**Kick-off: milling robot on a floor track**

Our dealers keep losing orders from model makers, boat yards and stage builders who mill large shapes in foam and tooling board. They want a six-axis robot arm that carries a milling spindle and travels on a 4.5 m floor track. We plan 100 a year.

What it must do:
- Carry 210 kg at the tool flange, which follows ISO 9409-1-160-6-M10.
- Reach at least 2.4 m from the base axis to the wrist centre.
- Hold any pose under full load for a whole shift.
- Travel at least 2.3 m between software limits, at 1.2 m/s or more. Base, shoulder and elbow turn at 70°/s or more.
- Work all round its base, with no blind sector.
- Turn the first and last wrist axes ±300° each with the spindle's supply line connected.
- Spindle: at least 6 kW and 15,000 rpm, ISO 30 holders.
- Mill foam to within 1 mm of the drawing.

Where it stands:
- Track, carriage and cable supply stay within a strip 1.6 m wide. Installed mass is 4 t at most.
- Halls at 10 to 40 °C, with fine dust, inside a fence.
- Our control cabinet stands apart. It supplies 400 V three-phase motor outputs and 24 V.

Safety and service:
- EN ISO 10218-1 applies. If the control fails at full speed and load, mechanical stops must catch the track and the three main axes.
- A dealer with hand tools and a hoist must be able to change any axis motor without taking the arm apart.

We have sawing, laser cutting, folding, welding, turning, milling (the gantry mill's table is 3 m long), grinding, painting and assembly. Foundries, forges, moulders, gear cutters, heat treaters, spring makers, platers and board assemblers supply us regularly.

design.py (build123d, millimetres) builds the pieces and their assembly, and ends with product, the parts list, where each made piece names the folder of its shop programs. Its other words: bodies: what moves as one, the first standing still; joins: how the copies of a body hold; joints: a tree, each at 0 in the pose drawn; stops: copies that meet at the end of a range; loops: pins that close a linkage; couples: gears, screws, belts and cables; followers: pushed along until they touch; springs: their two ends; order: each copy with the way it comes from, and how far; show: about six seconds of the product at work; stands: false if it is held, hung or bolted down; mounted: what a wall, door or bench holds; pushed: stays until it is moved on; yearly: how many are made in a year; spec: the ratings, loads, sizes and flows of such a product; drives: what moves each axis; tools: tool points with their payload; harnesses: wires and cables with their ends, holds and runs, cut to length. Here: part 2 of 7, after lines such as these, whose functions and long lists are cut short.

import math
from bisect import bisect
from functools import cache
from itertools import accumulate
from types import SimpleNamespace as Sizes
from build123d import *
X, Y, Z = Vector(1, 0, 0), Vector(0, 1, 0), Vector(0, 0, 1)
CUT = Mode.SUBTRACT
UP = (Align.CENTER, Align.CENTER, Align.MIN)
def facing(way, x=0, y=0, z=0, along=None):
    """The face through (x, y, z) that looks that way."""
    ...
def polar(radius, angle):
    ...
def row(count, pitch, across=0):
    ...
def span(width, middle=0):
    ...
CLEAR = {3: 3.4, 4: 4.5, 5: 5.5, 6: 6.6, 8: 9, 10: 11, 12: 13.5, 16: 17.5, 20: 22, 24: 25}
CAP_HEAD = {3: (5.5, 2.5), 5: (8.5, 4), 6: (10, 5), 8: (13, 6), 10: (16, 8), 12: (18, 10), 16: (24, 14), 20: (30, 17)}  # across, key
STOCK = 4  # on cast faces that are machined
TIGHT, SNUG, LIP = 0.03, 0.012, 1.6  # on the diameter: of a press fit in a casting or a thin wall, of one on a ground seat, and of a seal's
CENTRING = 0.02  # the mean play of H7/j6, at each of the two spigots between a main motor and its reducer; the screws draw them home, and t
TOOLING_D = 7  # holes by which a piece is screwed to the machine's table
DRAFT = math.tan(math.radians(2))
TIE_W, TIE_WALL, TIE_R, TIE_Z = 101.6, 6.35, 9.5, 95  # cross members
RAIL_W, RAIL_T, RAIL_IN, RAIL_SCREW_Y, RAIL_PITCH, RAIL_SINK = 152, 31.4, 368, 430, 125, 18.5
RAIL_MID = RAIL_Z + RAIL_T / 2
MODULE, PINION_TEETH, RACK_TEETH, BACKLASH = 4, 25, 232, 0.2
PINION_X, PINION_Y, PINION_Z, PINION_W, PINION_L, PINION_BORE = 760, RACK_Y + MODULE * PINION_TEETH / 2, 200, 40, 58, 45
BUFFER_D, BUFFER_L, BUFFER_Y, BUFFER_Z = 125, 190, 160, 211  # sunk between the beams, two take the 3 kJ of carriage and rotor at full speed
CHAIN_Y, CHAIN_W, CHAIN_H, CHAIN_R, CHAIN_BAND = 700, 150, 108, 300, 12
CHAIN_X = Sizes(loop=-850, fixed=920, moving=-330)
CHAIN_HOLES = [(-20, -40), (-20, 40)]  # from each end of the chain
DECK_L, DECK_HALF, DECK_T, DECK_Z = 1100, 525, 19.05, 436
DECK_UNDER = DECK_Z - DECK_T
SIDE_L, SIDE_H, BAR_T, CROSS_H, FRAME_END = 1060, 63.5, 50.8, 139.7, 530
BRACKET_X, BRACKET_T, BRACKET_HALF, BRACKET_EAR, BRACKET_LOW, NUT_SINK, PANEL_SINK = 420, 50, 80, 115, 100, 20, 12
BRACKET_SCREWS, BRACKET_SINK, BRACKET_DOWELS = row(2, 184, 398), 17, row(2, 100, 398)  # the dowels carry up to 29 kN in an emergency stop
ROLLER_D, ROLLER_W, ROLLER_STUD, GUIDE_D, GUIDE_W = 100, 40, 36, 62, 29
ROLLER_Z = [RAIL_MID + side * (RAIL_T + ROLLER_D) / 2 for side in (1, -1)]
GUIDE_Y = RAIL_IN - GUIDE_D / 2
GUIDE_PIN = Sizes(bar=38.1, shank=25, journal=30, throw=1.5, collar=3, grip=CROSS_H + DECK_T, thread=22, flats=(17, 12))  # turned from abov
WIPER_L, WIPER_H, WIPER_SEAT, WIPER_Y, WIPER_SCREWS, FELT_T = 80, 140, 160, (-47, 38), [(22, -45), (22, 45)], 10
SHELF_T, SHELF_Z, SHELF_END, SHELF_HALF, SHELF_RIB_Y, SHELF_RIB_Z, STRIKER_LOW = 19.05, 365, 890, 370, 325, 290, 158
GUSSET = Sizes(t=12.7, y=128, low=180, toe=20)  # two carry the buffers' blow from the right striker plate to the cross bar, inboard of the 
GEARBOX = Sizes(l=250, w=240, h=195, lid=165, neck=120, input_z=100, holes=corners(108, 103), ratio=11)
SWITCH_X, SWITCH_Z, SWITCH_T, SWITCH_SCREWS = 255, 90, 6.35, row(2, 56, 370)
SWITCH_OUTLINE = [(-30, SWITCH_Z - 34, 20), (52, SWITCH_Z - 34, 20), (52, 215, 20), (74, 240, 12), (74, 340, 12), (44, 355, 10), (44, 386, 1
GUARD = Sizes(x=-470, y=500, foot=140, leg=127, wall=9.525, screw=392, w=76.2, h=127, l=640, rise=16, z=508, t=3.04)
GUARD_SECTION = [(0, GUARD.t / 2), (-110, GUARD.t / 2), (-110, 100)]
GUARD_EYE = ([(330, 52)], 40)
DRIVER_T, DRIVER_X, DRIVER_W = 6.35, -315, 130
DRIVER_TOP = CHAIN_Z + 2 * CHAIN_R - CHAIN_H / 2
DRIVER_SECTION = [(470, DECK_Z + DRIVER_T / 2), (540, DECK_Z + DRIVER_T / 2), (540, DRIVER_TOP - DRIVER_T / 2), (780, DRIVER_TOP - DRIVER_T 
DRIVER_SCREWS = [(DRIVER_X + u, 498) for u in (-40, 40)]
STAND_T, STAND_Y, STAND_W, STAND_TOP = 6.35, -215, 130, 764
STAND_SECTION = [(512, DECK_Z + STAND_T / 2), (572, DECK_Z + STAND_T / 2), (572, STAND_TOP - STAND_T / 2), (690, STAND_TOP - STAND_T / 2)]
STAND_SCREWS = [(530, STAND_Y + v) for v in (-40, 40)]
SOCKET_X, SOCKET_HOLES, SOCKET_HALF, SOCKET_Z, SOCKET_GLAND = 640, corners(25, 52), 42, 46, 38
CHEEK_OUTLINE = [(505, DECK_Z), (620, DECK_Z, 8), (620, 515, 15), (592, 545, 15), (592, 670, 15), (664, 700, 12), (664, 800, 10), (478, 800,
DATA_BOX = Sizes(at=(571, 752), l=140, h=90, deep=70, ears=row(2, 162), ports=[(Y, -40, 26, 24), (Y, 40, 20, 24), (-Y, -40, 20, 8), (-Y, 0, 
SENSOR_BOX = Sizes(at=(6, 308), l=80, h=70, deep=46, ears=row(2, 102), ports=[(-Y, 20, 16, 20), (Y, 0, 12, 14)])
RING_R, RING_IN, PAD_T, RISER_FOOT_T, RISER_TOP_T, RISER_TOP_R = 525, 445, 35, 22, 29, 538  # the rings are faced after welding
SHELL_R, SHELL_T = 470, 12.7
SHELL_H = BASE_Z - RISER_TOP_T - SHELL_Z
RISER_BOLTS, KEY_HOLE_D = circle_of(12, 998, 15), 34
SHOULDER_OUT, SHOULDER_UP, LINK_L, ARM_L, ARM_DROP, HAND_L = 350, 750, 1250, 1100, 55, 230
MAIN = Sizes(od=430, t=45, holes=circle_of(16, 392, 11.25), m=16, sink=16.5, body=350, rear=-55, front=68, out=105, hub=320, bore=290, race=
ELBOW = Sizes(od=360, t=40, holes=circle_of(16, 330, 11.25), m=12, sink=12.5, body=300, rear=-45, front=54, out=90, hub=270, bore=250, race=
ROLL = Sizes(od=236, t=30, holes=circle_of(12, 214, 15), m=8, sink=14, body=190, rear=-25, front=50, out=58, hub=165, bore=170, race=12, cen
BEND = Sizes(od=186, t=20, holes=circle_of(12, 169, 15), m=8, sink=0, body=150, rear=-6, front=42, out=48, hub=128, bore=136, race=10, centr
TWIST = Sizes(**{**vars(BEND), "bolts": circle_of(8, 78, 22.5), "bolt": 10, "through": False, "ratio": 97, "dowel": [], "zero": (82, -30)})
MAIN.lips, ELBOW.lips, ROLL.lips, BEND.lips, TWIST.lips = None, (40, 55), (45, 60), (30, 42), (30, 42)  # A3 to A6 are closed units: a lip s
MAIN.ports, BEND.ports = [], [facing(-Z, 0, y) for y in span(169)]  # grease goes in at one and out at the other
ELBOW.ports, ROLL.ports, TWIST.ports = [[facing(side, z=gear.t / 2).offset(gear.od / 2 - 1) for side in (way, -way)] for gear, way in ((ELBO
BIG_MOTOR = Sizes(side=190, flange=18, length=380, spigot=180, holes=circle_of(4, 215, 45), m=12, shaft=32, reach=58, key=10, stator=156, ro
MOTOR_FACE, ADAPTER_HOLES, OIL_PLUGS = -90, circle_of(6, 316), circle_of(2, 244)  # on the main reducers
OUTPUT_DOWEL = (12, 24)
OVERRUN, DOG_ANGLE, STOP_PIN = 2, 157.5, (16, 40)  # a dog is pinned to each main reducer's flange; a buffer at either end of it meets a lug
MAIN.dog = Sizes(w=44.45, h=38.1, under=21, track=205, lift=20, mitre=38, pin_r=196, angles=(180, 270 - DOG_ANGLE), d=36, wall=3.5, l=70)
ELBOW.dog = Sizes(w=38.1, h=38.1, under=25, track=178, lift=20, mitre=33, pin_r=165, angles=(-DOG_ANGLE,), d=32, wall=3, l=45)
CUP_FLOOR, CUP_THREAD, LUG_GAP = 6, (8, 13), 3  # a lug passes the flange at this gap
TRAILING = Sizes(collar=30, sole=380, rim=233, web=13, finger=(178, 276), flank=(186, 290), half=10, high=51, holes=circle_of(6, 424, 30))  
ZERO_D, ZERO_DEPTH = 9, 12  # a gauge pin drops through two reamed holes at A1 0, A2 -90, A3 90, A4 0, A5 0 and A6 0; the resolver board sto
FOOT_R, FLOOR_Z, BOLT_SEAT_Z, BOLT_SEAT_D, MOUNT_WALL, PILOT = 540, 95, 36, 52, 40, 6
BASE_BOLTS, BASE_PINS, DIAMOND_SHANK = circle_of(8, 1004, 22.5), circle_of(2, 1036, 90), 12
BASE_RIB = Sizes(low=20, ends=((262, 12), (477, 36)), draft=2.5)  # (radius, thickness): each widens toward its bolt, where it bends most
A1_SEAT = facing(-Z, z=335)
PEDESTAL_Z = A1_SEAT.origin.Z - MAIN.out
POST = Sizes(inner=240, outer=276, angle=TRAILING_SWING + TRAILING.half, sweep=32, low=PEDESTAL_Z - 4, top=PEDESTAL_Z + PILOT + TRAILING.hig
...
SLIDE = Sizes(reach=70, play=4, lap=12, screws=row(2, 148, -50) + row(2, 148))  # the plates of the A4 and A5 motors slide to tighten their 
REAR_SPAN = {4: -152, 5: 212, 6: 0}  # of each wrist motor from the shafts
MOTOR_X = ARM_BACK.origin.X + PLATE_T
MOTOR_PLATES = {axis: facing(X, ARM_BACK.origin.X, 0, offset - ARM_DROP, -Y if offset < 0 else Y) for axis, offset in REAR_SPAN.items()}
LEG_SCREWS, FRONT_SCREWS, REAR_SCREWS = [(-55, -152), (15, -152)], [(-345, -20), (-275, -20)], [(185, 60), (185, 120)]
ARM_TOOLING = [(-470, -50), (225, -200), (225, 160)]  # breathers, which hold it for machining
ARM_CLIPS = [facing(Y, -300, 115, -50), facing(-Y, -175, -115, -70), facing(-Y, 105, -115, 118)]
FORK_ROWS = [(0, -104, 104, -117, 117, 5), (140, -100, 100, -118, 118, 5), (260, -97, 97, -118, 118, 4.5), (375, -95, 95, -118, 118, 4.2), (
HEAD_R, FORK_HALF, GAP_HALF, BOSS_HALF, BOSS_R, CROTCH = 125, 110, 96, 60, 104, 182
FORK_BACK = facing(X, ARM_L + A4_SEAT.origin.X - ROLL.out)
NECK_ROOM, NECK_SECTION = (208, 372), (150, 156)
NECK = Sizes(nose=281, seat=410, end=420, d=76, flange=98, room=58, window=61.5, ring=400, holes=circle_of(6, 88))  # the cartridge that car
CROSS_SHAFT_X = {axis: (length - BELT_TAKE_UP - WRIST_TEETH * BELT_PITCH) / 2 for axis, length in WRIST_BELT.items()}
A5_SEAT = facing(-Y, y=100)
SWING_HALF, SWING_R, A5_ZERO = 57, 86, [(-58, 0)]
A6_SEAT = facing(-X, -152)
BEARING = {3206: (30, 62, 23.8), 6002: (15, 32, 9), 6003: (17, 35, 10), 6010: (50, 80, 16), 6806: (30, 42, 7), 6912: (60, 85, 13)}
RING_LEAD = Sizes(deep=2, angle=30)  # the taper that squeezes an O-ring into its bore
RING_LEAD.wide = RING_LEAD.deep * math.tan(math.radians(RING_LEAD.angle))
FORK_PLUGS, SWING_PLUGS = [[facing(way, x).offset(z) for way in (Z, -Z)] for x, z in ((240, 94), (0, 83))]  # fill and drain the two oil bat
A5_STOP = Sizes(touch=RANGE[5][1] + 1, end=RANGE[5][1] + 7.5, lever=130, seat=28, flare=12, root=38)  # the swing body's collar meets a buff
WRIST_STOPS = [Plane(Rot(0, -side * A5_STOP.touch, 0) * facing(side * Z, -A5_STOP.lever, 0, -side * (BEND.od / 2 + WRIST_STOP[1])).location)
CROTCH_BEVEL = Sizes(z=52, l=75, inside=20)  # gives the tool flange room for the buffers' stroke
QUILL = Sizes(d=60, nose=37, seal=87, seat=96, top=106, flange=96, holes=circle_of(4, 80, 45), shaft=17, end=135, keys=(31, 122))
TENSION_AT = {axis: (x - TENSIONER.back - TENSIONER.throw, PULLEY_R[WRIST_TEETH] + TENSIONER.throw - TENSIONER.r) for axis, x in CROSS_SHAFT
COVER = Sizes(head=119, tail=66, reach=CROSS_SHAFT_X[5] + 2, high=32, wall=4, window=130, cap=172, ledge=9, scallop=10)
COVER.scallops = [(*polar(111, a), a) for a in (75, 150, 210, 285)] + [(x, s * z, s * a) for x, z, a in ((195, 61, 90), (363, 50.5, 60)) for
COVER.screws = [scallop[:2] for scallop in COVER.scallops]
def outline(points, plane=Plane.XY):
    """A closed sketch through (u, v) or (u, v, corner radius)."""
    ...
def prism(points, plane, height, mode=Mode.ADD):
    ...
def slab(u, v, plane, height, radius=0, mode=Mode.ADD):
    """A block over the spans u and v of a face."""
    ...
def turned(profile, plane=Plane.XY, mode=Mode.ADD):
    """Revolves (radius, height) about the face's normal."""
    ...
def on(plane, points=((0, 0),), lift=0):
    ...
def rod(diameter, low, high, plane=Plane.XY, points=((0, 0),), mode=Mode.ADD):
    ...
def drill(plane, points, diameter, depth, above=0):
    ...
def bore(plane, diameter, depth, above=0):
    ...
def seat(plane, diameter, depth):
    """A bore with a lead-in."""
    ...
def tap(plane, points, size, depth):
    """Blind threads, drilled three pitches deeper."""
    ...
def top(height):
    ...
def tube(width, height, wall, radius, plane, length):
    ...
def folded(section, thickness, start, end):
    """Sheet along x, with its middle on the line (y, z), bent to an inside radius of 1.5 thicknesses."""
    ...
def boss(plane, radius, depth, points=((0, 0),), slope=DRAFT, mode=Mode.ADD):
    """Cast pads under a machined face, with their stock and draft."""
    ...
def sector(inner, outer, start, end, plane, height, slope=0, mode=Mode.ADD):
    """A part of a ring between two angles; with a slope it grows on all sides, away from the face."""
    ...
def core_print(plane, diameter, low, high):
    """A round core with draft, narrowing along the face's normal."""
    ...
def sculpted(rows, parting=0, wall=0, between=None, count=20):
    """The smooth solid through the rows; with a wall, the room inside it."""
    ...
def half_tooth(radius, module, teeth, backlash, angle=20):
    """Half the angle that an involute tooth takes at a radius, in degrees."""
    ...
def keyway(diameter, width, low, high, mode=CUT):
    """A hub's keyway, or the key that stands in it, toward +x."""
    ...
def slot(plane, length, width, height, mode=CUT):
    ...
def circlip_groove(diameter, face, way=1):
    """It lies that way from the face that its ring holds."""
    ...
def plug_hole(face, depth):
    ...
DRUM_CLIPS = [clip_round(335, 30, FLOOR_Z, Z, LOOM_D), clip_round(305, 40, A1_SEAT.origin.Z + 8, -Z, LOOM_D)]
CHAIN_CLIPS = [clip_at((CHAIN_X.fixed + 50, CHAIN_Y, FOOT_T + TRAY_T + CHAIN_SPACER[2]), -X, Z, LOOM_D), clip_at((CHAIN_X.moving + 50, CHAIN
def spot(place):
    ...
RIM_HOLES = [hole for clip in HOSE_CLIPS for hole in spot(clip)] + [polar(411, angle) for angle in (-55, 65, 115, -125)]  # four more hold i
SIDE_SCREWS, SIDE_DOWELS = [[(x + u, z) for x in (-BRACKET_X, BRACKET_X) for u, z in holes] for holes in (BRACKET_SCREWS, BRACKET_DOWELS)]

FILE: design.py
def make_side_bar():
    """Lies on its inner face, with y as the height over the floor."""
    with BuildPart() as bar:
        slab(span(SIDE_L), (DECK_UNDER - SIDE_H, DECK_UNDER), top(-BAR_T), BAR_T)
        drill(Plane.XY, row(2, 2 * BRACKET_X, ROLLER_Z[0]), ROLLER_D + 10, BAR_T)
        tap(Plane.XY, SIDE_SCREWS, 16, 31)
        drill(Plane.XY, SIDE_DOWELS, 16, BAR_T)
        tap(Plane.XY, [(SWITCH_X + u, z) for u, z in SWITCH_SCREWS], 10, 20)
    return bar.part


def make_cross_bar():
    with BuildPart() as bar:
        Box(BAR_T, 2 * (DECK_HALF - BAR_T), CROSS_H, align=UP)
        drill(facing(-Z), [(0, -GUIDE_Y), (0, GUIDE_Y)], GUIDE_PIN.shank, CROSS_H)
    return bar.part


def make_drive_shelf():
    with BuildPart() as shelf:
        prism([(FRAME_END, -SHELF_HALF), (SHELF_END, -SHELF_HALF, 15), (SHELF_END, SHELF_HALF, 15), (FRAME_END, SHELF_HALF)], top(-SHELF_T), SHELF_T)
        bore(facing(Z, PINION_X, PINION_Y), GEARBOX.neck + 2, SHELF_T)  # with room to set the mesh
        drill(facing(Z, PINION_X, PINION_Y), GEARBOX.holes, 12, SHELF_T)
    return shelf.part


def make_shelf_rib():
    with BuildPart() as rib:
        prism([(FRAME_END, DECK_UNDER - CROSS_H), (SHELF_END, SHELF_RIB_Z), (SHELF_END, SHELF_Z - SHELF_T), (FRAME_END, SHELF_Z - SHELF_T)], Plane.XY, SHELF_T)
    return rib.part


def make_striker_gusset():
    under = SHELF_Z - SHELF_T
    with BuildPart() as gusset:
        prism([(FRAME_END, DECK_UNDER - CROSS_H), (SHELF_END - GUSSET.toe, GUSSET.low), (SHELF_END, GUSSET.low), (SHELF_END, under), (FRAME_END, under)], Plane.XY, GUSSET.t)
    return gusset.part


def make_striker_plate():  # meets the buffers
    lobe, ear = BUFFER_Y + BUFFER_D / 2 + 8, SHELF_RIB_Y + 16
    right = [(lobe, STRIKER_LOW, 30), (lobe, SHELF_RIB_Z - 6, 12), (ear, SHELF_RIB_Z - 6, 8), (ear, SHELF_Z, 8)]
    with BuildPart() as plate:
        prism(right + [(-u, v, r) for u, v, r in right[::-1]], Plane.XY, SHELF_T)
    return plate.part


def guide_pin_profiles():
    """The shank with its collar, and the journal that stands off its axis."""
    pin = GUIDE_PIN
    shank, journal, thread_end, under = pin.shank / 2 - 0.02, pin.journal / 2 - 0.01, pin.grip + pin.thread, -pin.collar - GUIDE_W
    return (
        [(0, -pin.collar), (pin.bar / 2, -pin.collar), (pin.bar / 2, 0), (shank, 0), (shank, pin.grip - 6), (12, pin.grip - 5), (12, thread_end - 1.5), (10.5, thread_end), (10.5, thread_end + pin.flats[1]), (0, thread_end + pin.flats[1])],
        [(0, -pin.collar), (journal, -pin.collar), *circlip_groove(2 * journal, under, -1), (journal, under - 4), (journal - 0.5, under - 4.5), (0, under - 4.5)],
    )


def make_guide_pin():
    shank, journal = guide_pin_profiles()
    across, length = GUIDE_PIN.flats
    with BuildPart() as pin:
        turned(shank)
        turned(journal, facing(Z, GUIDE_PIN.throw))
        for x in span(across + 10):
            slab(span(10, x), span(30), top(shank[-1][1]), -length, mode=CUT)
    return pin.part


def bracket_skin():
    half, ear = BRACKET_HALF + STOCK, BRACKET_EAR
    right = [(half, BRACKET_LOW, half - 1), (half, 350, 30), (ear, 385, 20), (ear, DECK_Z - 1, 8)]
    with BuildPart() as skin:
        extrude(outline(right + [(-u, v, r) for u, v, r in right[::-1]], top(-STOCK)), BRACKET_T + STOCK, dir=Z, taper=2)
        with BuildSketch(facing(Z, 0, RAIL_MID - 4, BRACKET_T)):
            SlotOverall(272, 132, rotation=90)
        extrude(amount=-PANEL_SINK, taper=20, mode=CUT)
    return skin.part


def make_roller_bracket():
    """Lies on its inner face, with y as the height over the floor."""
    face, studs = top(BRACKET_T), [(0, z) for z in ROLLER_Z]
    with BuildPart() as bracket:
        add(bracket_skin())
        split(bisect_by=Plane.XY)
        drill(face, studs, 64, NUT_SINK)
        drill(face, studs, ROLLER_STUD, BRACKET_T)
        drill(face, BRACKET_SCREWS, CLEAR[16], BRACKET_T)
        drill(face, BRACKET_SCREWS, 26, BRACKET_SINK)
        drill(facing(-Z, along=-X), BRACKET_DOWELS, 16, 24)
        for way in (X, -X):
            slab(span(30, way.X * (BRACKET_HALF + 15)), span(WIPER_SEAT, RAIL_MID), Plane.XY, BRACKET_T, mode=CUT)
            for out, up in WIPER_SCREWS:
                tap(facing(way, way.X * BRACKET_HALF, RAIL_MID + up, out), [(0, 0)], 8, 14)
    return bracket.part


def wiper_outline(inset, play=None, outer=WIPER_Y[1]):
    """With play, it is slotted round the rail."""
    with BuildSketch() as shape:
        with Locations(((WIPER_Y[0] + outer) / 2, 0)):
            RectangleRounded(outer - WIPER_Y[0] - 2 * inset, WIPER_H - 2 * inset, 8)
        if play is not None:
            with Locations((RAIL_IN + RAIL_W - DECK_HALF + play, 0)):
                Rectangle(100, RAIL_T + 2 * play, align=(Align.MAX, Align.CENTER), mode=CUT)
    return shape.sketch


def wiper_skin():
    with BuildPart() as skin:
        loft([top(-STOCK) * wiper_outline(0, 1.5), top(WIPER_L) * wiper_outline(2, 3.5)], ruled=True)
    return skin.part


def wiper_core():
    with BuildPart() as core:
        loft([top(z) * wiper_outline(inset) for z, inset in ((-40, 7), (-STOCK, 5), (WIPER_L - 5, 7))], ruled=True)
        for out, up in WIPER_SCREWS:
            slab((out - 11, out + 30), span(22, up), top(-40), 2 * WIPER_L, 10, CUT)
    return core.part


def make_wiper_box():
    with BuildPart() as box:
        add(wiper_skin())
        add(wiper_core(), mode=CUT)
        split(bisect_by=Plane.XY)
        drill(top(WIPER_L), WIPER_SCREWS, CLEAR[8], WIPER_L)
    return box.part


def make_wiper_felt():
    with BuildPart() as felt:
        extrude(wiper_outline(8, 0, 18), FELT_T)
    return felt.part


PINION_BLANK = [(PINION_BORE / 2, 0), (MODULE * (PINION_TEETH / 2 + 1), 0), (MODULE * (PINION_TEETH / 2 + 1), PINION_W), (35, PINION_W), (35, PINION_L), (PINION_BORE / 2 + 1, PINION_L), (PINION_BORE / 2, PINION_L - 1)]


def make_pinion():
    root, tip = MODULE * (PINION_TEETH / 2 - 1.25), MODULE * (PINION_TEETH / 2 + 1)
    base = MODULE * PINION_TEETH / 2 * math.cos(math.radians(20))
    flank = [(r, half_tooth(r, MODULE, PINION_TEETH, BACKLASH)) for r in (base + (tip + 0.5 - base) * k / 5 for k in range(6))]
    with BuildPart() as pinion:
        turned(PINION_BLANK)
        with BuildSketch(mode=Mode.PRIVATE) as gap:
            with BuildLine():
                one = Spline([polar(r, a) for r, a in flank])
                other = Spline([polar(r, 360 / PINION_TEETH - a) for r, a in flank])
                foot = [(root + 0.8, flank[0][1] + 0.17), (root, flank[0][1] + 0.95)]
                Polyline(one @ 0, *[polar(r, a) for r, a in foot], *[polar(r, 360 / PINION_TEETH - a) for r, a in foot[::-1]], other @ 0)
                Line(one @ 1, other @ 1)
            make_face()
        with BuildSketch():
            with PolarLocations(0, PINION_TEETH):
                add(gap.sketch)
        extrude(amount=PINION_W, dir=Z, mode=CUT)
        keyway(PINION_BORE, 14, 0, PINION_L)
    return pinion.part


WASHER_D, WASHER_T = 76, 6.35


def make_end_washer():
    with BuildPart() as washer:
        rod(WASHER_D, 0, WASHER_T)
        bore(top(WASHER_T), CLEAR[12], WASHER_T)
    return washer.part


def make_switch_plate():
    with BuildPart() as plate:
        prism(SWITCH_OUTLINE, Plane.XY, SWITCH_T)
        drill(facing(Z, *SENSOR_BOX.at, SWITCH_T), SENSOR_BOX.ears, 6, SWITCH_T)
        drill(top(SWITCH_T), SWITCH_SCREWS, CLEAR[10], SWITCH_T)
        drill(top(SWITCH_T), [(0, SWITCH_Z)], 18.5, SWITCH_T)
    return plate.part


def make_guard_foot():
    """An angle along x with its corner on the axis."""
    leg, wall = GUARD.leg, GUARD.wall
    with BuildPart() as foot:
        prism([(0, 0), (leg, 0), (leg, wall), (wall, wall), (wall, leg), (0, leg)], Plane.YZ.offset(-GUARD.foot / 2), GUARD.foot)
        drill(top(wall), row(2, 90, GUARD.y - GUARD.screw), CLEAR[10], wall)
    return foot.part


GUARD_HOLES = [30 - GUARD.l + u for u in (15, 60)]


def make_guard_arm():
    with BuildPart() as arm:
        tube(GUARD.w, GUARD.h, TIE_WALL, TIE_R, Plane.YZ.offset(-GUARD.l), GUARD.l)
        drill(top(GUARD.h / 2), [(x, 0) for x in GUARD_HOLES], 6, TIE_WALL)
    return arm.part


GUARD_ARM_Y = GUARD.y - GUARD.wall - GUARD.w / 2
GUARD_PLATE_SCREWS = [(x, u + GUARD.l - 110) for x in span(2 * GUARD_ARM_Y) for u in GUARD_HOLES]


def make_guard_plate():
    with BuildPart() as plate:
        folded(GUARD_SECTION, GUARD.t, -GUARD.y, GUARD.y)
        drill(top(GUARD.t), GUARD_PLATE_SCREWS, CLEAR[6], GUARD.t)
        drill(facing(-Y, y=GUARD_SECTION[1][0] - GUARD.t / 2), *GUARD_EYE, GUARD.t)
    return plate.part


def make_chain_driver():
    with BuildPart() as driver:
        folded(DRIVER_SECTION, DRIVER_T, *span(DRIVER_W, DRIVER_X))
        drill(top(DECK_Z + DRIVER_T), DRIVER_SCREWS, CLEAR[10], DRIVER_T)
        drill(top(DRIVER_TOP), [(CHAIN_X.moving + u, CHAIN_Y + v) for u, v in CHAIN_HOLES] + spot(CHAIN_CLIPS[1]), CLEAR[8], DRIVER_T)
    return driver.part


def make_socket_stand():
    """Folded along its own x, which lies across the track."""
    with BuildPart() as stand:
        folded(STAND_SECTION, STAND_T, *span(STAND_W, -STAND_Y))
        drill(top(DECK_Z + STAND_T), [(-y, x) for x, y in STAND_SCREWS], CLEAR[10], STAND_T)
        drill(facing(Z, -STAND_Y, SOCKET_X, STAND_TOP, Y), SOCKET_HOLES, 6, STAND_T)
    return stand.part


def make_stand_cheek():
    """Stiffens the stand and carries the data box; y is the height over the floor."""
    with BuildPart() as cheek:
        prism(CHEEK_OUTLINE, Plane.XY, STAND_T)
        drill(facing(Z, *DATA_BOX.at, STAND_T), DATA_BOX.ears, 6, STAND_T)
    return cheek.part


def make_deck_ring():
    with BuildPart() as ring:
        rod(2 * RING_R - 8, 0, PAD_T)
        bore(top(PAD_T), 2 * RING_IN, PAD_T)
        drill(top(PAD_T), RISER_BOLTS, 20, PAD_T)
    return ring.part


def make_riser_foot():
    with BuildPart() as ring:
        rod(2 * RING_R, 0, RISER_FOOT_T)
        bore(top(RISER_FOOT_T), 2 * RING_IN, RISER_FOOT_T)
        drill(top(RISER_FOOT_T), RISER_BOLTS, CLEAR[20], RISER_FOOT_T)
    return ring.part


def make_riser_shell():
    with BuildPart() as shell:
        rod(2 * SHELL_R, 0, SHELL_H)
        bore(top(SHELL_H), 2 * (SHELL_R - SHELL_T), SHELL_H)
    return shell.part


def make_riser_top():
    with BuildPart() as ring:
        rod(2 * RISER_TOP_R, 0, RISER_TOP_T)
        bore(top(RISER_TOP_T), 2 * RING_IN, RISER_TOP_T)
        drill(top(RISER_TOP_T), BASE_BOLTS, 24, RISER_TOP_T)
        for place, diameter in zip(BASE_PINS, (16, DIAMOND_SHANK)):
            drill(top(RISER_TOP_T), [place], diameter, RISER_TOP_T)
        drill(top(RISER_TOP_T), RISER_BOLTS, KEY_HOLE_D, RISER_TOP_T)  # the riser's screws and their key go down through these
    return ring.part


# ---- Castings of the arm: the skin as moulded, its core, and the piece as machined
@cache
def base_skin():
    with BuildPart() as skin:
        turned([(0, -STOCK), (FOOT_R, -STOCK), (FOOT_R - 2, 32, 20), (472, FLOOR_Z, 12), (266, FLOOR_Z, 20), (196, PEDESTAL_Z - 30, 20), (184, PEDESTAL_Z + PILOT + STOCK), (0, PEDESTAL_Z + PILOT + STOCK)])
        with Locations(*on(top(BOLT_SEAT_Z + 2), BASE_BOLTS)):
            Cone(BOLT_SEAT_D / 2 + 1, BOLT_SEAT_D / 2 + 4, 70, align=UP, mode=CUT)
        for side in (-1, 1):
            ends = sorted((side * (POST.angle - 0.4), side * (POST.angle + POST.sweep)))
            sector(POST.inner, POST.outer, *ends, top(POST.top), FLOOR_Z - 2 - POST.top, DRAFT)
            for middle in (ends[0] + 3.5, ends[1] - 3.5):  # two ribs tie it to the pedestal
                sector(180, POST.inner + 10, *span(5, middle), top(POST.low), FLOOR_Z - 2 - POST.low, DRAFT)
    return skin.part


@cache
def base_prints():
    with BuildPart() as prints:
        turned([(0, -70), (494, -70), (499, -STOCK), (0, -STOCK)])
        core_print(top(PEDESTAL_Z), 206, -PEDESTAL_Z - 10, 50)
    return prints.part


def base_rib_section(way, radius, thickness):
    edge, root = thickness / 2, thickness / 2 + BASE_RIB.draft
    return outline([(-edge, BASE_RIB.low), (edge, BASE_RIB.low), (root, FLOOR_Z), (-root, FLOOR_Z)], Plane(way * radius, Z.cross(way), way))


@cache
def base_core():  # the ribbed underside
    under = PEDESTAL_Z - MOUNT_WALL - STOCK
    with BuildPart() as core:
        turned([(0, -STOCK), (499, -STOCK), (497, 36, 12), (452, FLOOR_Z - 15, 12), (255, FLOOR_Z - 15, 25), (180, under, 10), (0, under)])
        with Locations(*on(top(-10), BASE_BOLTS)):
            Cone(40, 44, 100, align=UP, mode=CUT)
        for x, y in BASE_BOLTS:
            way = Vector(x, y).normalized()
            loft([base_rib_section(way, *end) for end in BASE_RIB.ends], ruled=True, mode=CUT)
        turned([(0, -10), (330, -10), (258, FLOOR_Z - 16), (0, FLOOR_Z - 16)])
        add(base_prints())
    return core.part


def make_base():
    with BuildPart() as base:
        add(base_skin())
        add(base_core(), mode=CUT)
        bore(facing(-Z), 2 * FOOT_R + 10, 0, STOCK)
        bore(top(PEDESTAL_Z + PILOT), 380, 0, STOCK)
        seat(top(PEDESTAL_Z + PILOT), MAIN.hub, PILOT)
        bore(facing(-Z, z=PEDESTAL_Z - MOUNT_WALL), MAIN.hub, 0, STOCK)
        drill(top(PEDESTAL_Z), MAIN.bolts, CLEAR[16], MOUNT_WALL)
        drill(top(BOLT_SEAT_Z), BASE_BOLTS, BOLT_SEAT_D, 0, FLOOR_Z)
        drill(top(BOLT_SEAT_Z), BASE_BOLTS, CLEAR[24], BOLT_SEAT_Z)
        drill(facing(-Z), BASE_PINS, 16, 22)
        tap(top(FLOOR_Z).rotated((0, 0, DRUM.entry)), DRUM.screws, 6, 9)
        drill(top(FLOOR_Z), LOOM_GUIDE.screws, 6, 15)
        drill(top(FLOOR_Z), spot(DRUM_CLIPS[0]), 8, 15)
        sector(POST.inner - 10, POST.outer + 10, -POST.angle, POST.angle, top(POST.low + 2), POST.top, mode=CUT)
        drill(top(POST.top), ZERO_POST, ZERO_D, ZERO_DEPTH)
    return base.part


def column_half(face, reach, wall=0):
    """The column from its parting out to one face; with a wall, the room inside it."""
    sections = []
    for k in range(5):
        t = k / 4 * (1 - wall / abs(reach))
        points = [Vector(*a) + (Vector(*b) - Vector(*a)) * (0.15 * t + 0.85 * t**3) for a, b in zip(COLUMN_MID, face)]
        moved = []
        for i, point in enumerate(points):
            inward = (points[(i + 1) % len(points)] - points[i - 1]).cross(Z).normalized()
            slope = (Vector(*face[i]) - Vector(*COLUMN_MID[i])).dot(inward) * 2.7 * t**2 / reach
            moved.append(point + inward * wall * math.hypot(1, slope))
        knots = [0, *accumulate(math.dist(a, b) for a, b in zip(COLUMN_MID, COLUMN_MID[1:] + COLUMN_MID[:1]))]
        ring = [Vector(p.X, reach * t, p.Y) for p in moved + moved[:1]]
        curve = Edge.make_spline(ring[:-1], periodic=True, parameters=knots).geom_adaptor()
        ways = [Vector(curve.DN(u, 1)) / 3 for u in knots]
        sections.append(Wire([Edge.make_bezier(ring[i], ring[i] + ways[i] * (b - a), ring[i + 1] - ways[i + 1] * (b - a), ring[i + 1]) for i, (a, b) in enumerate(zip(knots, knots[1:]))]))
    return Solid.make_loft(sections)


def pivot_rib(*stations):
    """The rib at the counterbalance's pivot, through (y, reach from the pivot, thickness)."""
    with BuildPart() as rib:
        for y, reach, thickness in stations:
            with BuildSketch(Plane((PIVOT.origin.X, y, PIVOT.origin.Z), X.rotate(Axis.Y, -PIVOT_RIB.angle), Y)):
                with Locations((reach / 2, 0)):
                    SlotOverall(reach, thickness)
        loft(ruled=True)
    return rib.part


def pivot_boss():
    """It is blended into the far wall, as far round as that reaches."""
    rib, wall = PIVOT_RIB, COLUMN_Y[1]
    with BuildPart() as root:
        boss(PIVOT, COLUMN_PIN.flange / 2, PIVOT.origin.Y)
        add(pivot_rib((wall - 5, rib.reach, rib.t), (PIVOT.origin.Y - 5, COLUMN_PIN.flange / 2 - 4, rib.t - 8)))
        plain = root.part
        rod(400, wall - 10, wall, facing(Y, PIVOT.origin.X, 0, PIVOT.origin.Z))
        fillet(root.faces().filter_by(Plane.XZ).sort_by(Axis.Y)[-2].inner_wires()[0].edges(), rib.fillet)
        boss(facing(Y, rib.blend[0], wall + 30, rib.blend[1]), rib.blend_r - 2, 38, mode=Mode.INTERSECT)
        add(plain)
    return root.part

@cache
def column_skin():
    low = A1_SEAT.origin.Z
    with BuildPart() as skin:
        add(column_half(COLUMN_NEAR, COLUMN_Y[0]))
        fillet(skin.faces().sort_by(Axis.Y)[0].edges(), COLUMN_BLEND)
        add(column_half(COLUMN_FAR, COLUMN_Y[1]))
        split(bisect_by=top(COLUMN_TOP), keep=Keep.BOTTOM)
        turned([(0, low - 14), (222, low - 3), (240, low + 3), (COLUMN_FOOT_R, low + 8), (COLUMN_FOOT_R, COLUMN_RIM_Z), (396, COLUMN_RIM_Z), (240, low + 28, 20), (222, low + 48, 10), (196, low + 52, 8), (190, low + 118, 25), (0, low + 130)])
        boss(A2_SEAT, MAIN.od / 2 + 3, 12)
        add(pivot_boss())
        turned([(0, 0), (COLUMN_PIN.flange / 2 + DRAFT * (PIVOT.origin.Y + STOCK), 0), (50, 40, 20), (0, 70)], facing(-Y, PIVOT.origin.X, 0, PIVOT.origin.Z))
        with BuildSketch(BOX_SEAT.offset(-80)):
            RectangleRounded(BOX.l + 8, BOX.h + 8, 16)
        extrude(amount=80 + STOCK, taper=2)
    return skin.part


def well_print():
    (front, rear), lean = WELL.x, DRAFT * WELL.half
    far = [(rear - lean, WELL.half, WELL.corner), (front + lean, WELL.half, WELL.corner)]
    with BuildPart() as well:
        prism([(rear, 0), *far, (front, 0), *[(x, -y, r) for x, y, r in far[::-1]]], top(700), 345)
        prism([(-120, 1020), (0, 1040), (120, 1020), (120, 1050), (-120, 1050)], Plane.YZ.offset(front), rear - front, CUT)
    return well.part


@cache
def column_prints():
    low = A1_SEAT.origin.Z
    with BuildPart() as prints:
        turned([(0, low - 90), (MAIN.body / 2 - STOCK, low - 70), (MAIN.body / 2 - STOCK, low + 60), (0, low + 60)])
        core_print(A2_SEAT, MAIN.body - 2 * STOCK, -60, 60)
        core_print(PIVOT, COLUMN_PIN.d - 3.5 * STOCK, -COLUMN_PIN.depth - 15, 50)
        core_print(facing(-Y, -SHOULDER_OUT, COLUMN_Y[0], SHOULDER_UP), EYE_D, -30, 60)
        add(well_print())
        with BuildSketch(BOX_SEAT.offset(-30)):  # the window behind the board
            SlotOverall(BOARD_L + 20, 66)
        extrude(amount=80, taper=2)
    return prints.part


@cache
def column_core():
    low, inside = A1_SEAT.origin.Z, COLUMN_Y[1] - COLUMN_WALL
    with BuildPart() as core:
        add(column_half(COLUMN_NEAR, COLUMN_Y[0], COLUMN_WALL))
        add(column_half(COLUMN_FAR, COLUMN_Y[1], COLUMN_WALL))
        split(bisect_by=top(COLUMN_TOP - COLUMN_WALL), keep=Keep.BOTTOM)
        for face in (A1_SEAT, A2_SEAT):  # rings for the reducers' threads
            turned([(0, 0), (228, 0), (216, -46, 8), (0, -46)], face, CUT)
        turned([(0, low + 50), (177, low + 50), (176, low + 104, 12), (0, low + 114)])
        turned([(0, -8), (62, -8, 6), (62, inside, PIVOT_RIB.fillet), (90, inside), (90, COLUMN_Y[1]), (0, COLUMN_Y[1])], facing(Y, PIVOT.origin.X, 0, PIVOT.origin.Z), CUT)  # the boss goes on behind the wall
        add(pivot_rib((COLUMN_Y[1], PIVOT_RIB.reach, PIVOT_RIB.t), (COLUMN_Y[0], PIVOT_RIB.reach - 40, COLUMN_WALL)), mode=CUT)
        turned([(0, -COLUMN_PIN.depth - 10), (38, -COLUMN_PIN.depth - 10, 10), (46, -PIVOT.origin.Y - 34, 36), (0, -PIVOT.origin.Y - 34)], PIVOT)
        add(column_prints())
    return core.part


def make_column():
    with BuildPart() as column:
        add(column_skin())
        add(column_core(), mode=CUT)
        for face in (A1_SEAT, A2_SEAT):
            bore(face, MAIN.od + 40, 0, 20)
            seat(face, MAIN.body, 16)
            tap(face, MAIN.holes, 16, 30)
        bore(PIVOT, 120, 0, STOCK)
        seat(PIVOT, COLUMN_PIN.d, COLUMN_PIN.depth + 2)
        tap(PIVOT, COLUMN_PIN.screws, 10, 24)
        bore(COLUMN_CAP, COLUMN_CAP_D, COLUMN_WALL + 1)
        drill(top(COLUMN_RIM_Z + 12), ZERO_POST, ZERO_D, 34)
        slab(span(BOX.l + 20), span(BOX.h + 20), BOX_SEAT, STOCK, mode=CUT)
        tap(BOX_SEAT, BOX.screws + BOX.fixings, 6, 10)
        slab(span(CABLE_WAY[0], CABLE_WAY_X), span(CABLE_WAY[1], CABLE_WAY_Y), top(A1_SEAT.origin.Z), 45, CABLE_WAY[2], CUT)
        bore(OUTLET, OUTLET_D, COLUMN_WALL + 1)
        clip = Plane(DRUM_CLIPS[1])
        drill(clip, [(0, 20)], 96, 0, 10)
        tap(clip, [(0, 0)], 8, 11)
        drill(top(COLUMN_RIM_Z), RIM_HOLES, 8, 16)
    return column.part


@cache
def link_skin():
    with BuildPart() as skin:
        add(sculpted(LINK_ROWS, LINK_PARTING))
        for hub in LINK_HUBS:
            low = hub.face - PILOT - STOCK
            turned([(0, low), (hub.gear.hub / 2 + 18, low), (hub.r - 3, low + 30, 14), (hub.r, LINK_PARTING), (hub.r - 2, hub.top, 12), (0, hub.top)], facing(Y, hub.x))
        boss(LUG, LUG_R, LUG.origin.Y - LINK_PARTING + 10)
        for hub, start, end in LINK_LUGS:
            gear, inner = hub.gear, hub.gear.dog.track - hub.gear.dog.d / 2 - 2
            tip = hub.face - gear.out + gear.t + LUG_GAP
            sector(inner, inner + LUG_W, start, end, facing(-Y, hub.x, tip), tip - hub.face - 4, DRAFT)
            sector(inner - 3, inner + LUG_W + 4, start - 3, end + 3, facing(-Y, hub.x, hub.face - PILOT + 1), -44, 0.25)
        for pad in LINK_PADS:
            boss(pad, 20, 20, slope=0.5)
    return skin.part


@cache
def link_prints():
    with BuildPart() as prints:
        for hub in LINK_HUBS:
            floor, pocket = hub.face + MOUNT_WALL + STOCK, hub.gear.hub / 2 + 14
            turned([(0, hub.face - 50), (pocket - 77, hub.face - 50), (pocket - 73, floor), (pocket, floor, 8), (pocket + 8, LINK_PARTING + 10), (pocket + 5, 420), (0, 420)], facing(Y, hub.x))
        for way, reach, holes in ((-Y, 100, LINK_HOLES), (Y, 170, LINK_FAR_HOLES)):
            for x, z in holes:
                core_print(facing(way, x, LINK_PARTING, z), LINK_HOLE_D + 3, 0, reach)
    return prints.part


@cache
def link_core():
    with BuildPart() as core:
        add(sculpted(LINK_ROWS, LINK_PARTING + 5, LINK_WALL, LINK_ROOM))
        for hub in LINK_HUBS:
            bore(facing(Y, hub.x, 420), hub.gear.hub + 70, 420)
        for pad in LINK_PADS:
            bore(pad, 30, 26)
        hub, start, end = LINK_LUGS[2]
        sector(150, hub.r + 30, start - 10, end + 10, facing(-Y, hub.x, hub.face + 46), 46, 0.25, CUT)  # backs the elbow's lug
        add(link_prints())
        boss(LUG, LUG_R, LUG.origin.Y - LINK_PARTING + 10, mode=CUT)
    return core.part


def make_link_arm():
    with BuildPart() as link:
        add(link_skin())
        add(link_core(), mode=CUT)
        for hub in LINK_HUBS:
            inner, outer = facing(-Y, hub.x, hub.face - PILOT), facing(Y, hub.x, hub.face + MOUNT_WALL)
            bore(inner, hub.gear.hub + HUB_FACE, 0, STOCK)
            seat(inner, hub.gear.hub, PILOT)
            bore(outer, hub.gear.hub, 0, STOCK + 1)
            drill(outer, hub.gear.bolts, CLEAR[16], MOUNT_WALL)
            drill(inner, [(0, hub.gear.zero[0])], ZERO_D, PILOT + MOUNT_WALL + 3 * STOCK)
        drill(facing(-Y), LINK_TOOLING, TOOLING_D, 400)
        bore(LUG, 2 * LUG_R + 8, 0, STOCK)
        seat(LUG, PIN_D, PIN_DEPTH + 2)
        bore(LUG_SCREW, 26, 0, 22)
        bore(LUG_SCREW, CLEAR[16], 12)
        for pad in LINK_PADS:
            bore(pad, 50, 0, STOCK)
            tap(pad, [(0, 0)], 8, 14)
    return link.part


@cache
def forearm_skin():
    with BuildPart() as skin:
        add(sculpted(ARM_ROWS, count=36))
        turned([(0, -30), (150, -30), (186, -14, 10), (188, 0), (183, A3_SEAT.origin.Y + STOCK), (0, A3_SEAT.origin.Y + STOCK)], facing(Y))
        boss(A3_MOTOR, 130, 100)
        boss(A3_MOTOR, 18, 40, LEG_SCREWS + FRONT_SCREWS + REAR_SCREWS, 0.2)
        for pad in ARM_CLIPS:
            boss(pad, 18, 30, slope=0.2)
    return skin.part


@cache
def forearm_prints():
    start, wide, high = BELT_ROOM
    middle = (REAR_SPAN[4] + REAR_SPAN[5]) / 2 - ARM_DROP
    with BuildPart() as prints:
        turned([(0, -50), (ROLL.body / 2 - STOCK, -50), (ROLL.body / 2 - STOCK, 70), (0, 85)], A4_SEAT)
        core_print(A3_SEAT, ELBOW.body - 2 * STOCK, -105, 60)
        core_print(A3_MOTOR, BIG_MOTOR.spigot - 3 * STOCK, -50, 60)
        for x, narrower in ((start, 0), (MOTOR_X + 50, 0), (MOTOR_X + 60, wide - 4)):
            with BuildSketch(facing(X, x, 0, middle)):
                SlotOverall(high - narrower, wide - narrower, rotation=90)
        loft(ruled=True)
    return prints.part


@cache
def forearm_core():
    with BuildPart() as core:
        for room in (ARM_ROOM, (BELT_ROOM[0] + 2, ARM_BACK.origin.X - 28)):
            add(sculpted(ARM_ROWS, 3, ARM_WALL, room))
        bore(A3_SEAT, ELBOW.od, 42)
        bore(A3_MOTOR, 250, 36)
        drill(A3_MOTOR, LEG_SCREWS + FRONT_SCREWS, 30, 34)
        for pad in ARM_CLIPS:
            bore(pad, 24, 22)
        rod(66, ARM_ROOM[1] - 5, BELT_ROOM[0] + 5, facing(X, z=-ARM_DROP))
        add(forearm_prints())
    return core.part


def make_forearm():
    with BuildPart() as arm:
        add(forearm_skin())
        add(forearm_core(), mode=CUT)
        for face in (A3_SEAT, A3_MOTOR):
            slab((-380, 220), span(420), face, STOCK, mode=CUT)
        for face in (A4_SEAT, ARM_BACK):
            bore(face, 600, 0, 2 * STOCK)
        seat(A3_SEAT, ELBOW.body, 16)
        tap(A3_SEAT, ELBOW.holes, 12, 31)
        seat(A3_MOTOR, MOTOR_SEAT, PILOT)
        tap(A3_MOTOR, BIG_MOTOR.holes, 12, 25)
        tap(A3_MOTOR, LEG_SCREWS + FRONT_SCREWS + REAR_SCREWS, 10, 22)
        seat(A4_SEAT, ROLL.body, 16)
        tap(A4_SEAT, ROLL.holes, 8, 22)
        for axis, face in MOTOR_PLATES.items():
            tap(face, PLATE_SCREWS if axis == 6 else SLIDE.screws, 8, 21)
        drill(MOTOR_PLATES[6], PLATE_DOWELS, 6, 13)
        drill(A3_MOTOR, ARM_TOOLING, TOOLING_D, 240, 10)
        bulkhead = facing(X, BELT_ROOM[0], 0, -ARM_DROP)
        seat(bulkhead, 80 - TIGHT, BELT_ROOM[0] - ARM_BEARING_X)
        turned(circlip_groove(80 - TIGHT, ARM_BEARING_X + BEARING[6010][2] - BELT_ROOM[0]), bulkhead, CUT)
        for pad in ARM_CLIPS:
            tap(pad, [(0, 0)], 8, 14)
    return arm.part


NECK_QUILLS = [facing(Y, CROSS_SHAFT_X[5]), facing(-Y, CROSS_SHAFT_X[6])]  # each from its bevel pair's apex
FORK_QUILLS, HAND_QUILL = NECK_QUILLS + [facing(-Y)], facing(-X, along=-Y)


@cache
def fork_skin():
    side = FORK_HALF + 10
    with BuildPart() as skin:
        add(sculpted(FORK_ROWS))
        turned([(0, -side), (HEAD_R - 4, -side), (HEAD_R, 0), (HEAD_R - 4, side), (0, side)], facing(Y, along=-X))
        with BuildSketch(facing(Y, FORK_ROWS[-1][0] - 14, 0, 8 - ROLL.zero[0])):  # an ear for the zero pin
            Rectangle(26, 40)
        extrude(amount=12, both=True, taper=3)
        for way in (Y, -Y):
            slab((-140, 460), span(280), facing(way).offset(FORK_HALF + STOCK), 20, mode=CUT)
    return skin.part


@cache
def fork_prints():
    with BuildPart() as prints:
        turned([(0, NECK_ROOM[1] - 5), (34, NECK_ROOM[1] - 5), (34, NECK.seat + STOCK), (46, NECK.seat + STOCK), (46, 530), (0, 538)], facing(X))
        for quill in NECK_QUILLS:
            core_print(quill.offset(QUILL.seat), QUILL.d - 2 * STOCK - 2, -40, 70)
    return prints.part


@cache
def fork_core():
    (front, back), (wide, high), bevel = NECK_ROOM, NECK_SECTION, CROTCH_BEVEL.inside
    with BuildPart() as core:
        slab(span(wide), span(high), Plane.YZ.offset(front), back - front, 30)
        for side in (-1, 1):
            prism([(front, side * (high / 2 - bevel)), (front + bevel, side * high / 2), (front, side * high / 2)], facing(Y, y=-wide / 2), wide, CUT)
        add(fork_prints())
    return core.part


@cache
def fork_gap_print():
    reach, high, (run, rise) = CROTCH + 3, HEAD_R + 40, polar(CROTCH_BEVEL.l, 180 - A5_STOP.end)
    half = [(reach, CROTCH_BEVEL.z), (reach + run, CROTCH_BEVEL.z + rise), (reach + run, high, 20), (-reach, high, 20)]
    with BuildPart() as block:
        extrude(outline(half + [(x, -z, *radius) for x, z, *radius in half[::-1]], facing(Y)), GAP_HALF, both=True, taper=2)
    return block.part


@cache
def fork_gap():
    """The core between the legs: it leaves a boss and a rib on each."""
    wide = A5_STOP.seat + A5_STOP.flare
    with BuildPart() as gap:
        add(fork_gap_print())
        for way in (Y, -Y):
            turned([(0, BOSS_HALF), (BOSS_R, BOSS_HALF, 5), (BOSS_R + 4, GAP_HALF), (0, GAP_HALF)], facing(way), CUT)
            slab((0, CROTCH + 10), span(72), facing(way).offset(BOSS_HALF + 6), GAP_HALF, mode=CUT)
        for pad in WRIST_STOPS:  # each seat stands on a boss, and has room round it for the buffer's bulge
            turned([(0, 0), (A5_STOP.seat, 0), (wide, -A5_STOP.root), (0, -A5_STOP.root)], pad, CUT)
            turned([(0, 0), (A5_STOP.seat, 0), (wide, A5_STOP.flare), (0, A5_STOP.flare)], pad)
        rod(BEND.body - 2 * STOCK, 0, FORK_HALF, facing(Y))
        rod(BEND.od - 6, A5_SEAT.origin.Y - BEND.t + STOCK, FORK_HALF + STOCK, facing(Y))
        rod(QUILL.d - 2 * STOCK, 0, FORK_HALF + STOCK, facing(-Y))
    return gap.part


def make_fork():
    with BuildPart() as fork:
        add(fork_skin())
        add(fork_core(), mode=CUT)
        add(fork_gap(), mode=CUT)
        for way, axis in ((Y, 5), (-Y, 6)):
            side = facing(way).offset(FORK_HALF)
            slab((-140, 460), span(280), side, 20, mode=CUT)
            tap(side, COVER.screws, 5, 9)
            tap(side, [TENSION_AT[axis]], 8, 18)
        for quill in FORK_QUILLS:
            face = quill.offset(QUILL.seat)
            bore(face, QUILL.flange + 2, 0, 20)
            seat(face, QUILL.d, QUILL.seat - BOSS_HALF)
            tap(face, QUILL.holes, 6, 12)
        face = facing(Y, y=A5_SEAT.origin.Y - BEND.t)
        bore(face, BEND.od + 2, 0, 40)
        seat(face, BEND.body, face.origin.Y - BOSS_HALF)
        drill(face, BEND.holes, 8, face.origin.Y - BOSS_HALF)
        bore(FORK_BACK.offset(5), 250, 0, 2 * STOCK)
        seat(FORK_BACK.offset(5), ROLL.hub, 5)
        tap(FORK_BACK, ROLL.bolts, 10, 27)
        drill(FORK_BACK, ROLL.dowel, OUTPUT_DOWEL[0], OUTPUT_DOWEL[1] / 2 + 1)
        bore(FORK_BACK, NECK.flange + 2, FORK_BACK.origin.X - NECK.seat)
        seat(facing(X, NECK.seat), NECK.d, NECK.seat - NECK_ROOM[1])
        tap(facing(X, NECK.seat), NECK.holes, 5, 12)
        drill(FORK_BACK.offset(5), [(0, -ROLL.zero[0])], ZERO_D, 24)
        drill(facing(-Y, y=-FORK_HALF), A5_ZERO, ZERO_D, FORK_HALF - BOSS_HALF)
        for face in FORK_PLUGS:
            plug_hole(face, 20)
        for pad in WRIST_STOPS:
            tap(pad, [(0, 0)], 10, 17)
    return fork.part


@cache
def swing_skin():
    nose = -A6_SEAT.origin.X + STOCK
    with BuildPart() as skin:
        with BuildSketch(facing(Y)):
            Circle(SWING_R)
            Rectangle(124, 2 * SWING_R, align=(Align.MAX, Align.CENTER))
        extrude(amount=SWING_HALF - 3, both=True, taper=4)
        fillet([e for way in (0, -1) for e in skin.faces().sort_by(Axis.Y)[way].edges()], 12)
        for way in (Y, -Y):
            boss(facing(way).offset(SWING_HALF), 69, 10)
        turned([(0, 100), (54, 104), (BEND.od / 2, 119, 6), (BEND.od / 2, nose), (0, nose)], facing(-X))
    return skin.part


@cache
def swing_core():
    with BuildPart() as core:
        turned([(0, -24), (28, -24), (28, QUILL.seat + STOCK), (45, QUILL.seat + STOCK), (45, 260), (0, 270)], facing(-X))
        turned([(0, -31), (33, -31), (33, SWING_HALF + STOCK), (31, 130), (0, 130)], facing(-Y))
    return core.part


def make_swing_body():
    far, near, quill = facing(Y, y=SWING_HALF), facing(-Y, y=-SWING_HALF), HAND_QUILL.offset(QUILL.seat)
    with BuildPart() as swing:
        add(swing_skin())
        add(swing_core(), mode=CUT)
        for face in (far, near):
            bore(face, 150, 0, STOCK)
        seat(far, BEND.hub, 5)
        tap(far.offset(-5), BEND.bolts, 12, 22)
        drill(far.offset(-5), BEND.dowel, OUTPUT_DOWEL[0], OUTPUT_DOWEL[1] / 2 + 1)
        drill(near, A5_ZERO, ZERO_D, ZERO_DEPTH)
        for face in SWING_PLUGS:
            plug_hole(face, 56)
        seat(near, 85 - SNUG, SWING_HALF - QUILL.nose)
        bore(near, 70, SWING_HALF + 30)
        bore(A6_SEAT, 200, 0, 20)
        seat(A6_SEAT, TWIST.body, 8)
        tap(A6_SEAT, TWIST.holes, 8, 18)
        bore(quill, QUILL.flange + 2, 0, 60)
        bore(quill, QUILL.d, QUILL.seat - 16)
        turned([(0, 0), (QUILL.d / 2 + RING_LEAD.wide, 0), (QUILL.d / 2, -RING_LEAD.deep), (0, -RING_LEAD.deep)], quill, CUT)
        tap(quill, QUILL.holes, 6, 12)
    return swing.part


# ---- Other made pieces of base and column
DRUM_LINE = [(DRUM.lip, DRUM.top - DRUM.t), (DRUM.high, DRUM.top - DRUM.t), (DRUM.low, FLOOR_Z), (DRUM.rim, FLOOR_Z)]  # its inside
DRUM_ENTRY, DRUM_SLOT = facing(X, DRUM.low + 2, 0, DRUM.entry_z), (170, 78, 36)  # for the cables


def drum_shell():
    lip, upper, lower, rim = DRUM_LINE
    slope = math.atan2(upper[1] - lower[1], lower[0] - upper[0])
    out, t = DRUM.t * math.tan(slope / 2), DRUM.t
    with BuildPart() as cover:
        turned([lip, (*upper, 6), (*lower, 6 + t), rim, (rim[0], rim[1] + t), (lower[0] + out, lower[1] + t, 6), (upper[0] + out, upper[1] + t, 6 + t), (lip[0], lip[1] + t)])
        drill(top(FLOOR_Z + t), DRUM.screws, 7, t)
        slab(span(DRUM_SLOT[0]), span(DRUM_SLOT[1]), DRUM_ENTRY, -30, DRUM_SLOT[2], CUT)
    return cover.part


def make_drum_cover():
    with BuildPart() as cover:
        add(drum_shell())
        split(bisect_by=facing(-Y).offset(DRUM.slit / 2))
    return cover.part


def make_drum_door():
    """The far half, which comes off to reach the cable loop."""
    with BuildPart() as door:
        mirror(make_drum_cover(), Plane.XZ)
    return door.part


def make_loom_floor():
    guide, (inner, outer) = LOOM_GUIDE, LOOM_GUIDE.floor
    with BuildPart() as floor:
        with BuildSketch() as shape:
            Circle(outer)
            Circle(inner, mode=CUT)
            Polygon((0, 0), *[polar(2 * outer, angle) for angle in span(2 * guide.window - 4)], align=None, mode=CUT)
            fillet(shape.vertices(), 8)
        extrude(amount=guide.t)
        drill(top(guide.t), guide.screws, CLEAR[6], guide.t)
    return floor.part


def make_loom_guide():
    guide = LOOM_GUIDE
    with BuildPart() as wall:
        add(make_sleeve(2 * guide.r, 2 * (guide.r + guide.t), guide.h))
        sector(*guide.floor, *span(2 * guide.window), Plane.XY, guide.h - guide.band, mode=CUT)
    return wall.part


def buffer_seats(gear):
    """The dog's two ends. Each buffer lies along its track, so that its mouth meets the lug squarely."""
    dog = gear.dog
    return [Plane((*polar(dog.track, side * dog.mitre), dog.lift), Z, (*polar(1, side * (dog.mitre + 90)), 0)).offset(-dog.l) for side in (-1, 1)]


def make_stop_dog(gear):
    """Stands on a reducer's flange, on a dowel and under two of its screws."""
    dog, inner = gear.dog, gear.body / 2 + 1
    with BuildPart() as block:
        slab((inner, inner + dog.w), span(gear.body), Plane.XY, dog.h)
        for end in buffer_seats(gear):
            split(bisect_by=end, keep=Keep.BOTTOM)
            tap(end, [(0, 0)], *CUP_THREAD)
        with Locations(*on(top(dog.h), gear.holes[::15])):
            CounterBoreHole(CLEAR[gear.m] / 2, CAP_HEAD[gear.m][0] / 2 + 1, dog.h - dog.under)
        rod(STOP_PIN[0], 0, STOP_PIN[1] / 2 + 1, Plane.XY, [(dog.pin_r, 0)], CUT)  # blind, as in the flange, so that the dowel is shut in
    return block.part


def cup_profile(dog):
    hole, inside, outside = CLEAR[CUP_THREAD[0]] / 2, dog.d / 2 - dog.wall, dog.d / 2
    return [(hole, 0), (outside - 0.5, 0), (outside, 0.5), (outside, dog.l - 2), (outside - 2, dog.l), (inside, dog.l), (inside, CUP_FLOOR), (hole, CUP_FLOOR)]


def make_stop_buffer(gear):
    """A cup that folds from its chamfered mouth."""
    with BuildPart() as cup:
        turned(cup_profile(gear.dog))
    return cup.part


TRAILING_BORE, FLANK_CUT = MAIN.hub + 0.2, 15.875


def trailing_skin():
    web, inside, collar, crown = TRAILING.web, MAIN.hub / 2 - STOCK, MAIN.body / 2 - 2, TRAILING.collar + STOCK
    with BuildPart() as skin:
        turned([(inside, -STOCK), (TRAILING.rim, -STOCK), (TRAILING.rim - 1, web), (collar, web, 3), (collar - 1, crown), (inside + 1.5, crown)])
        sector(*TRAILING.finger, *span(2 * TRAILING.half + 0.8), top(TRAILING.high), -TRAILING.high - STOCK, DRAFT)
        sector(collar - 6, collar + 10, *span(2 * TRAILING.half - 2), top(TRAILING.collar - 2), web - TRAILING.collar, DRAFT)
    return skin.part


def make_trailing_stop():
    """A collar that turns in grease round the A1 reducer's output, with a wide web under the dog's path and a finger that stands up into it."""
    (near, far), under = TRAILING.flank, TRAILING.web + 1
    with BuildPart() as stop:
        add(trailing_skin())
        bore(facing(-Z), TRAILING.sole, 0, STOCK)
        bore(top(TRAILING.collar), MAIN.body, 0, STOCK)
        seat(top(TRAILING.collar), TRAILING_BORE, TRAILING.collar)
        drill(top(TRAILING.web), TRAILING.holes, TOOLING_D, TRAILING.web + STOCK)
        for side in (-1, 1):  # flanks for the buffers and for the posts
            slot(Plane(Rot(0, 0, side * TRAILING.half) * Pos((near + far) / 2, side * FLANK_CUT / 2, under)), far - near + FLANK_CUT, FLANK_CUT, TRAILING.high)
        turned([(TRAILING.rim + 1, -STOCK), (far, -STOCK), (far, under + 1), (TRAILING.rim + 1, under + 1)], mode=CUT)
    return stop.part


def make_edge_trim():  # round the cables' slot
    _, upper, lower, _ = DRUM_LINE
    with BuildPart() as trim:
        turned([(upper[0] - 2, upper[1]), (lower[0] - 2, lower[1]), (lower[0] + 4, lower[1]), (upper[0] + 4, upper[1])])
        for more, mode in ((6, Mode.INTERSECT), (-2, CUT)):
            slab(span(DRUM_SLOT[0] + 2 * more), span(DRUM_SLOT[1] + 2 * more), DRUM_ENTRY.offset(10), -50, DRUM_SLOT[2] + more, mode)
        add(drum_shell(), mode=CUT)
    return trim.part


ADAPTER_T, ADAPTER_PILOT, MOTOR_SEAT = MAIN.rear - MOTOR_FACE, MAIN.bore - CENTRING, BIG_MOTOR.spigot
ADAPTER_PROFILE = [(91, 0), (167, 0), (168, 1), (168, ADAPTER_T), (ADAPTER_PILOT / 2, ADAPTER_T), (ADAPTER_PILOT / 2, ADAPTER_T + 3), (144, ADAPTER_T + 4), (27, ADAPTER_T + 4), (27, 16), (36, 16), (36, 7), (37, PILOT), (MOTOR_SEAT / 2, PILOT), (MOTOR_SEAT / 2, 1)]
ADAPTER_GROOVE = (294, 302, 2.3)  # for an O-ring 295 x 3


def make_motor_flange():  # closes the oil room of A1 and A2
    inner, outer, depth = ADAPTER_GROOVE
    with BuildPart() as flange:
        turned(ADAPTER_PROFILE)
        turned([(inner / 2, 0), (outer / 2, 0), (outer / 2, -depth), (inner / 2, -depth)], top(ADAPTER_T), CUT)
        drill(facing(-Z), ADAPTER_HOLES, CLEAR[8], ADAPTER_T)
        tap(facing(-Z), BIG_MOTOR.holes, 12, 25)
        drill(facing(-Z), OIL_PLUGS, 16, ADAPTER_T + 4)
    return flange.part


def box_skin():
    with BuildPart() as skin:
        for x, y, width, height, depth in BOX.rooms:
            with BuildSketch(facing(Z, x, y, -STOCK)):
                RectangleRounded(width, height, 14)
            extrude(amount=depth + STOCK, taper=1.5)
        fillet(skin.faces().sort_by(Axis.Z)[-1].edges(), 5)
    return skin.part


def box_print():
    with BuildPart() as block:
        with BuildSketch(top(-STOCK)):
            RectangleRounded(BOX.l - 2 * BOX.end, BOX.h - 2 * BOX.wall, 10)
        extrude(amount=-50, taper=1.5)
    return block.part


def box_core():
    with BuildPart() as core:
        add(box_print())
        for (x, y, width, height, depth), end, start in zip(BOX.rooms, (BOX.end, BOX.wall), (-STOCK, BOX.wall)):
            with BuildSketch(facing(Z, x, y, start)):
                RectangleRounded(width - 2 * end, height - 2 * BOX.wall, 10)
            extrude(amount=depth - BOX.wall - start, taper=1.5)
    return core.part


def make_board_box():
    with BuildPart() as box:
        add(box_skin())
        add(box_core(), mode=CUT)
        split(bisect_by=top(-BOX.squeezed))
        slab(span(BOX.l - 2 * BOX.land), span(3 * BOX.h), Plane.XY, -STOCK, mode=CUT)
        with Locations(*on(top(BOX.deep), BOX.screws)):
            CounterBoreHole(CLEAR[6] / 2, 6.35, BOX.deep - BOX.head)
    return box.part
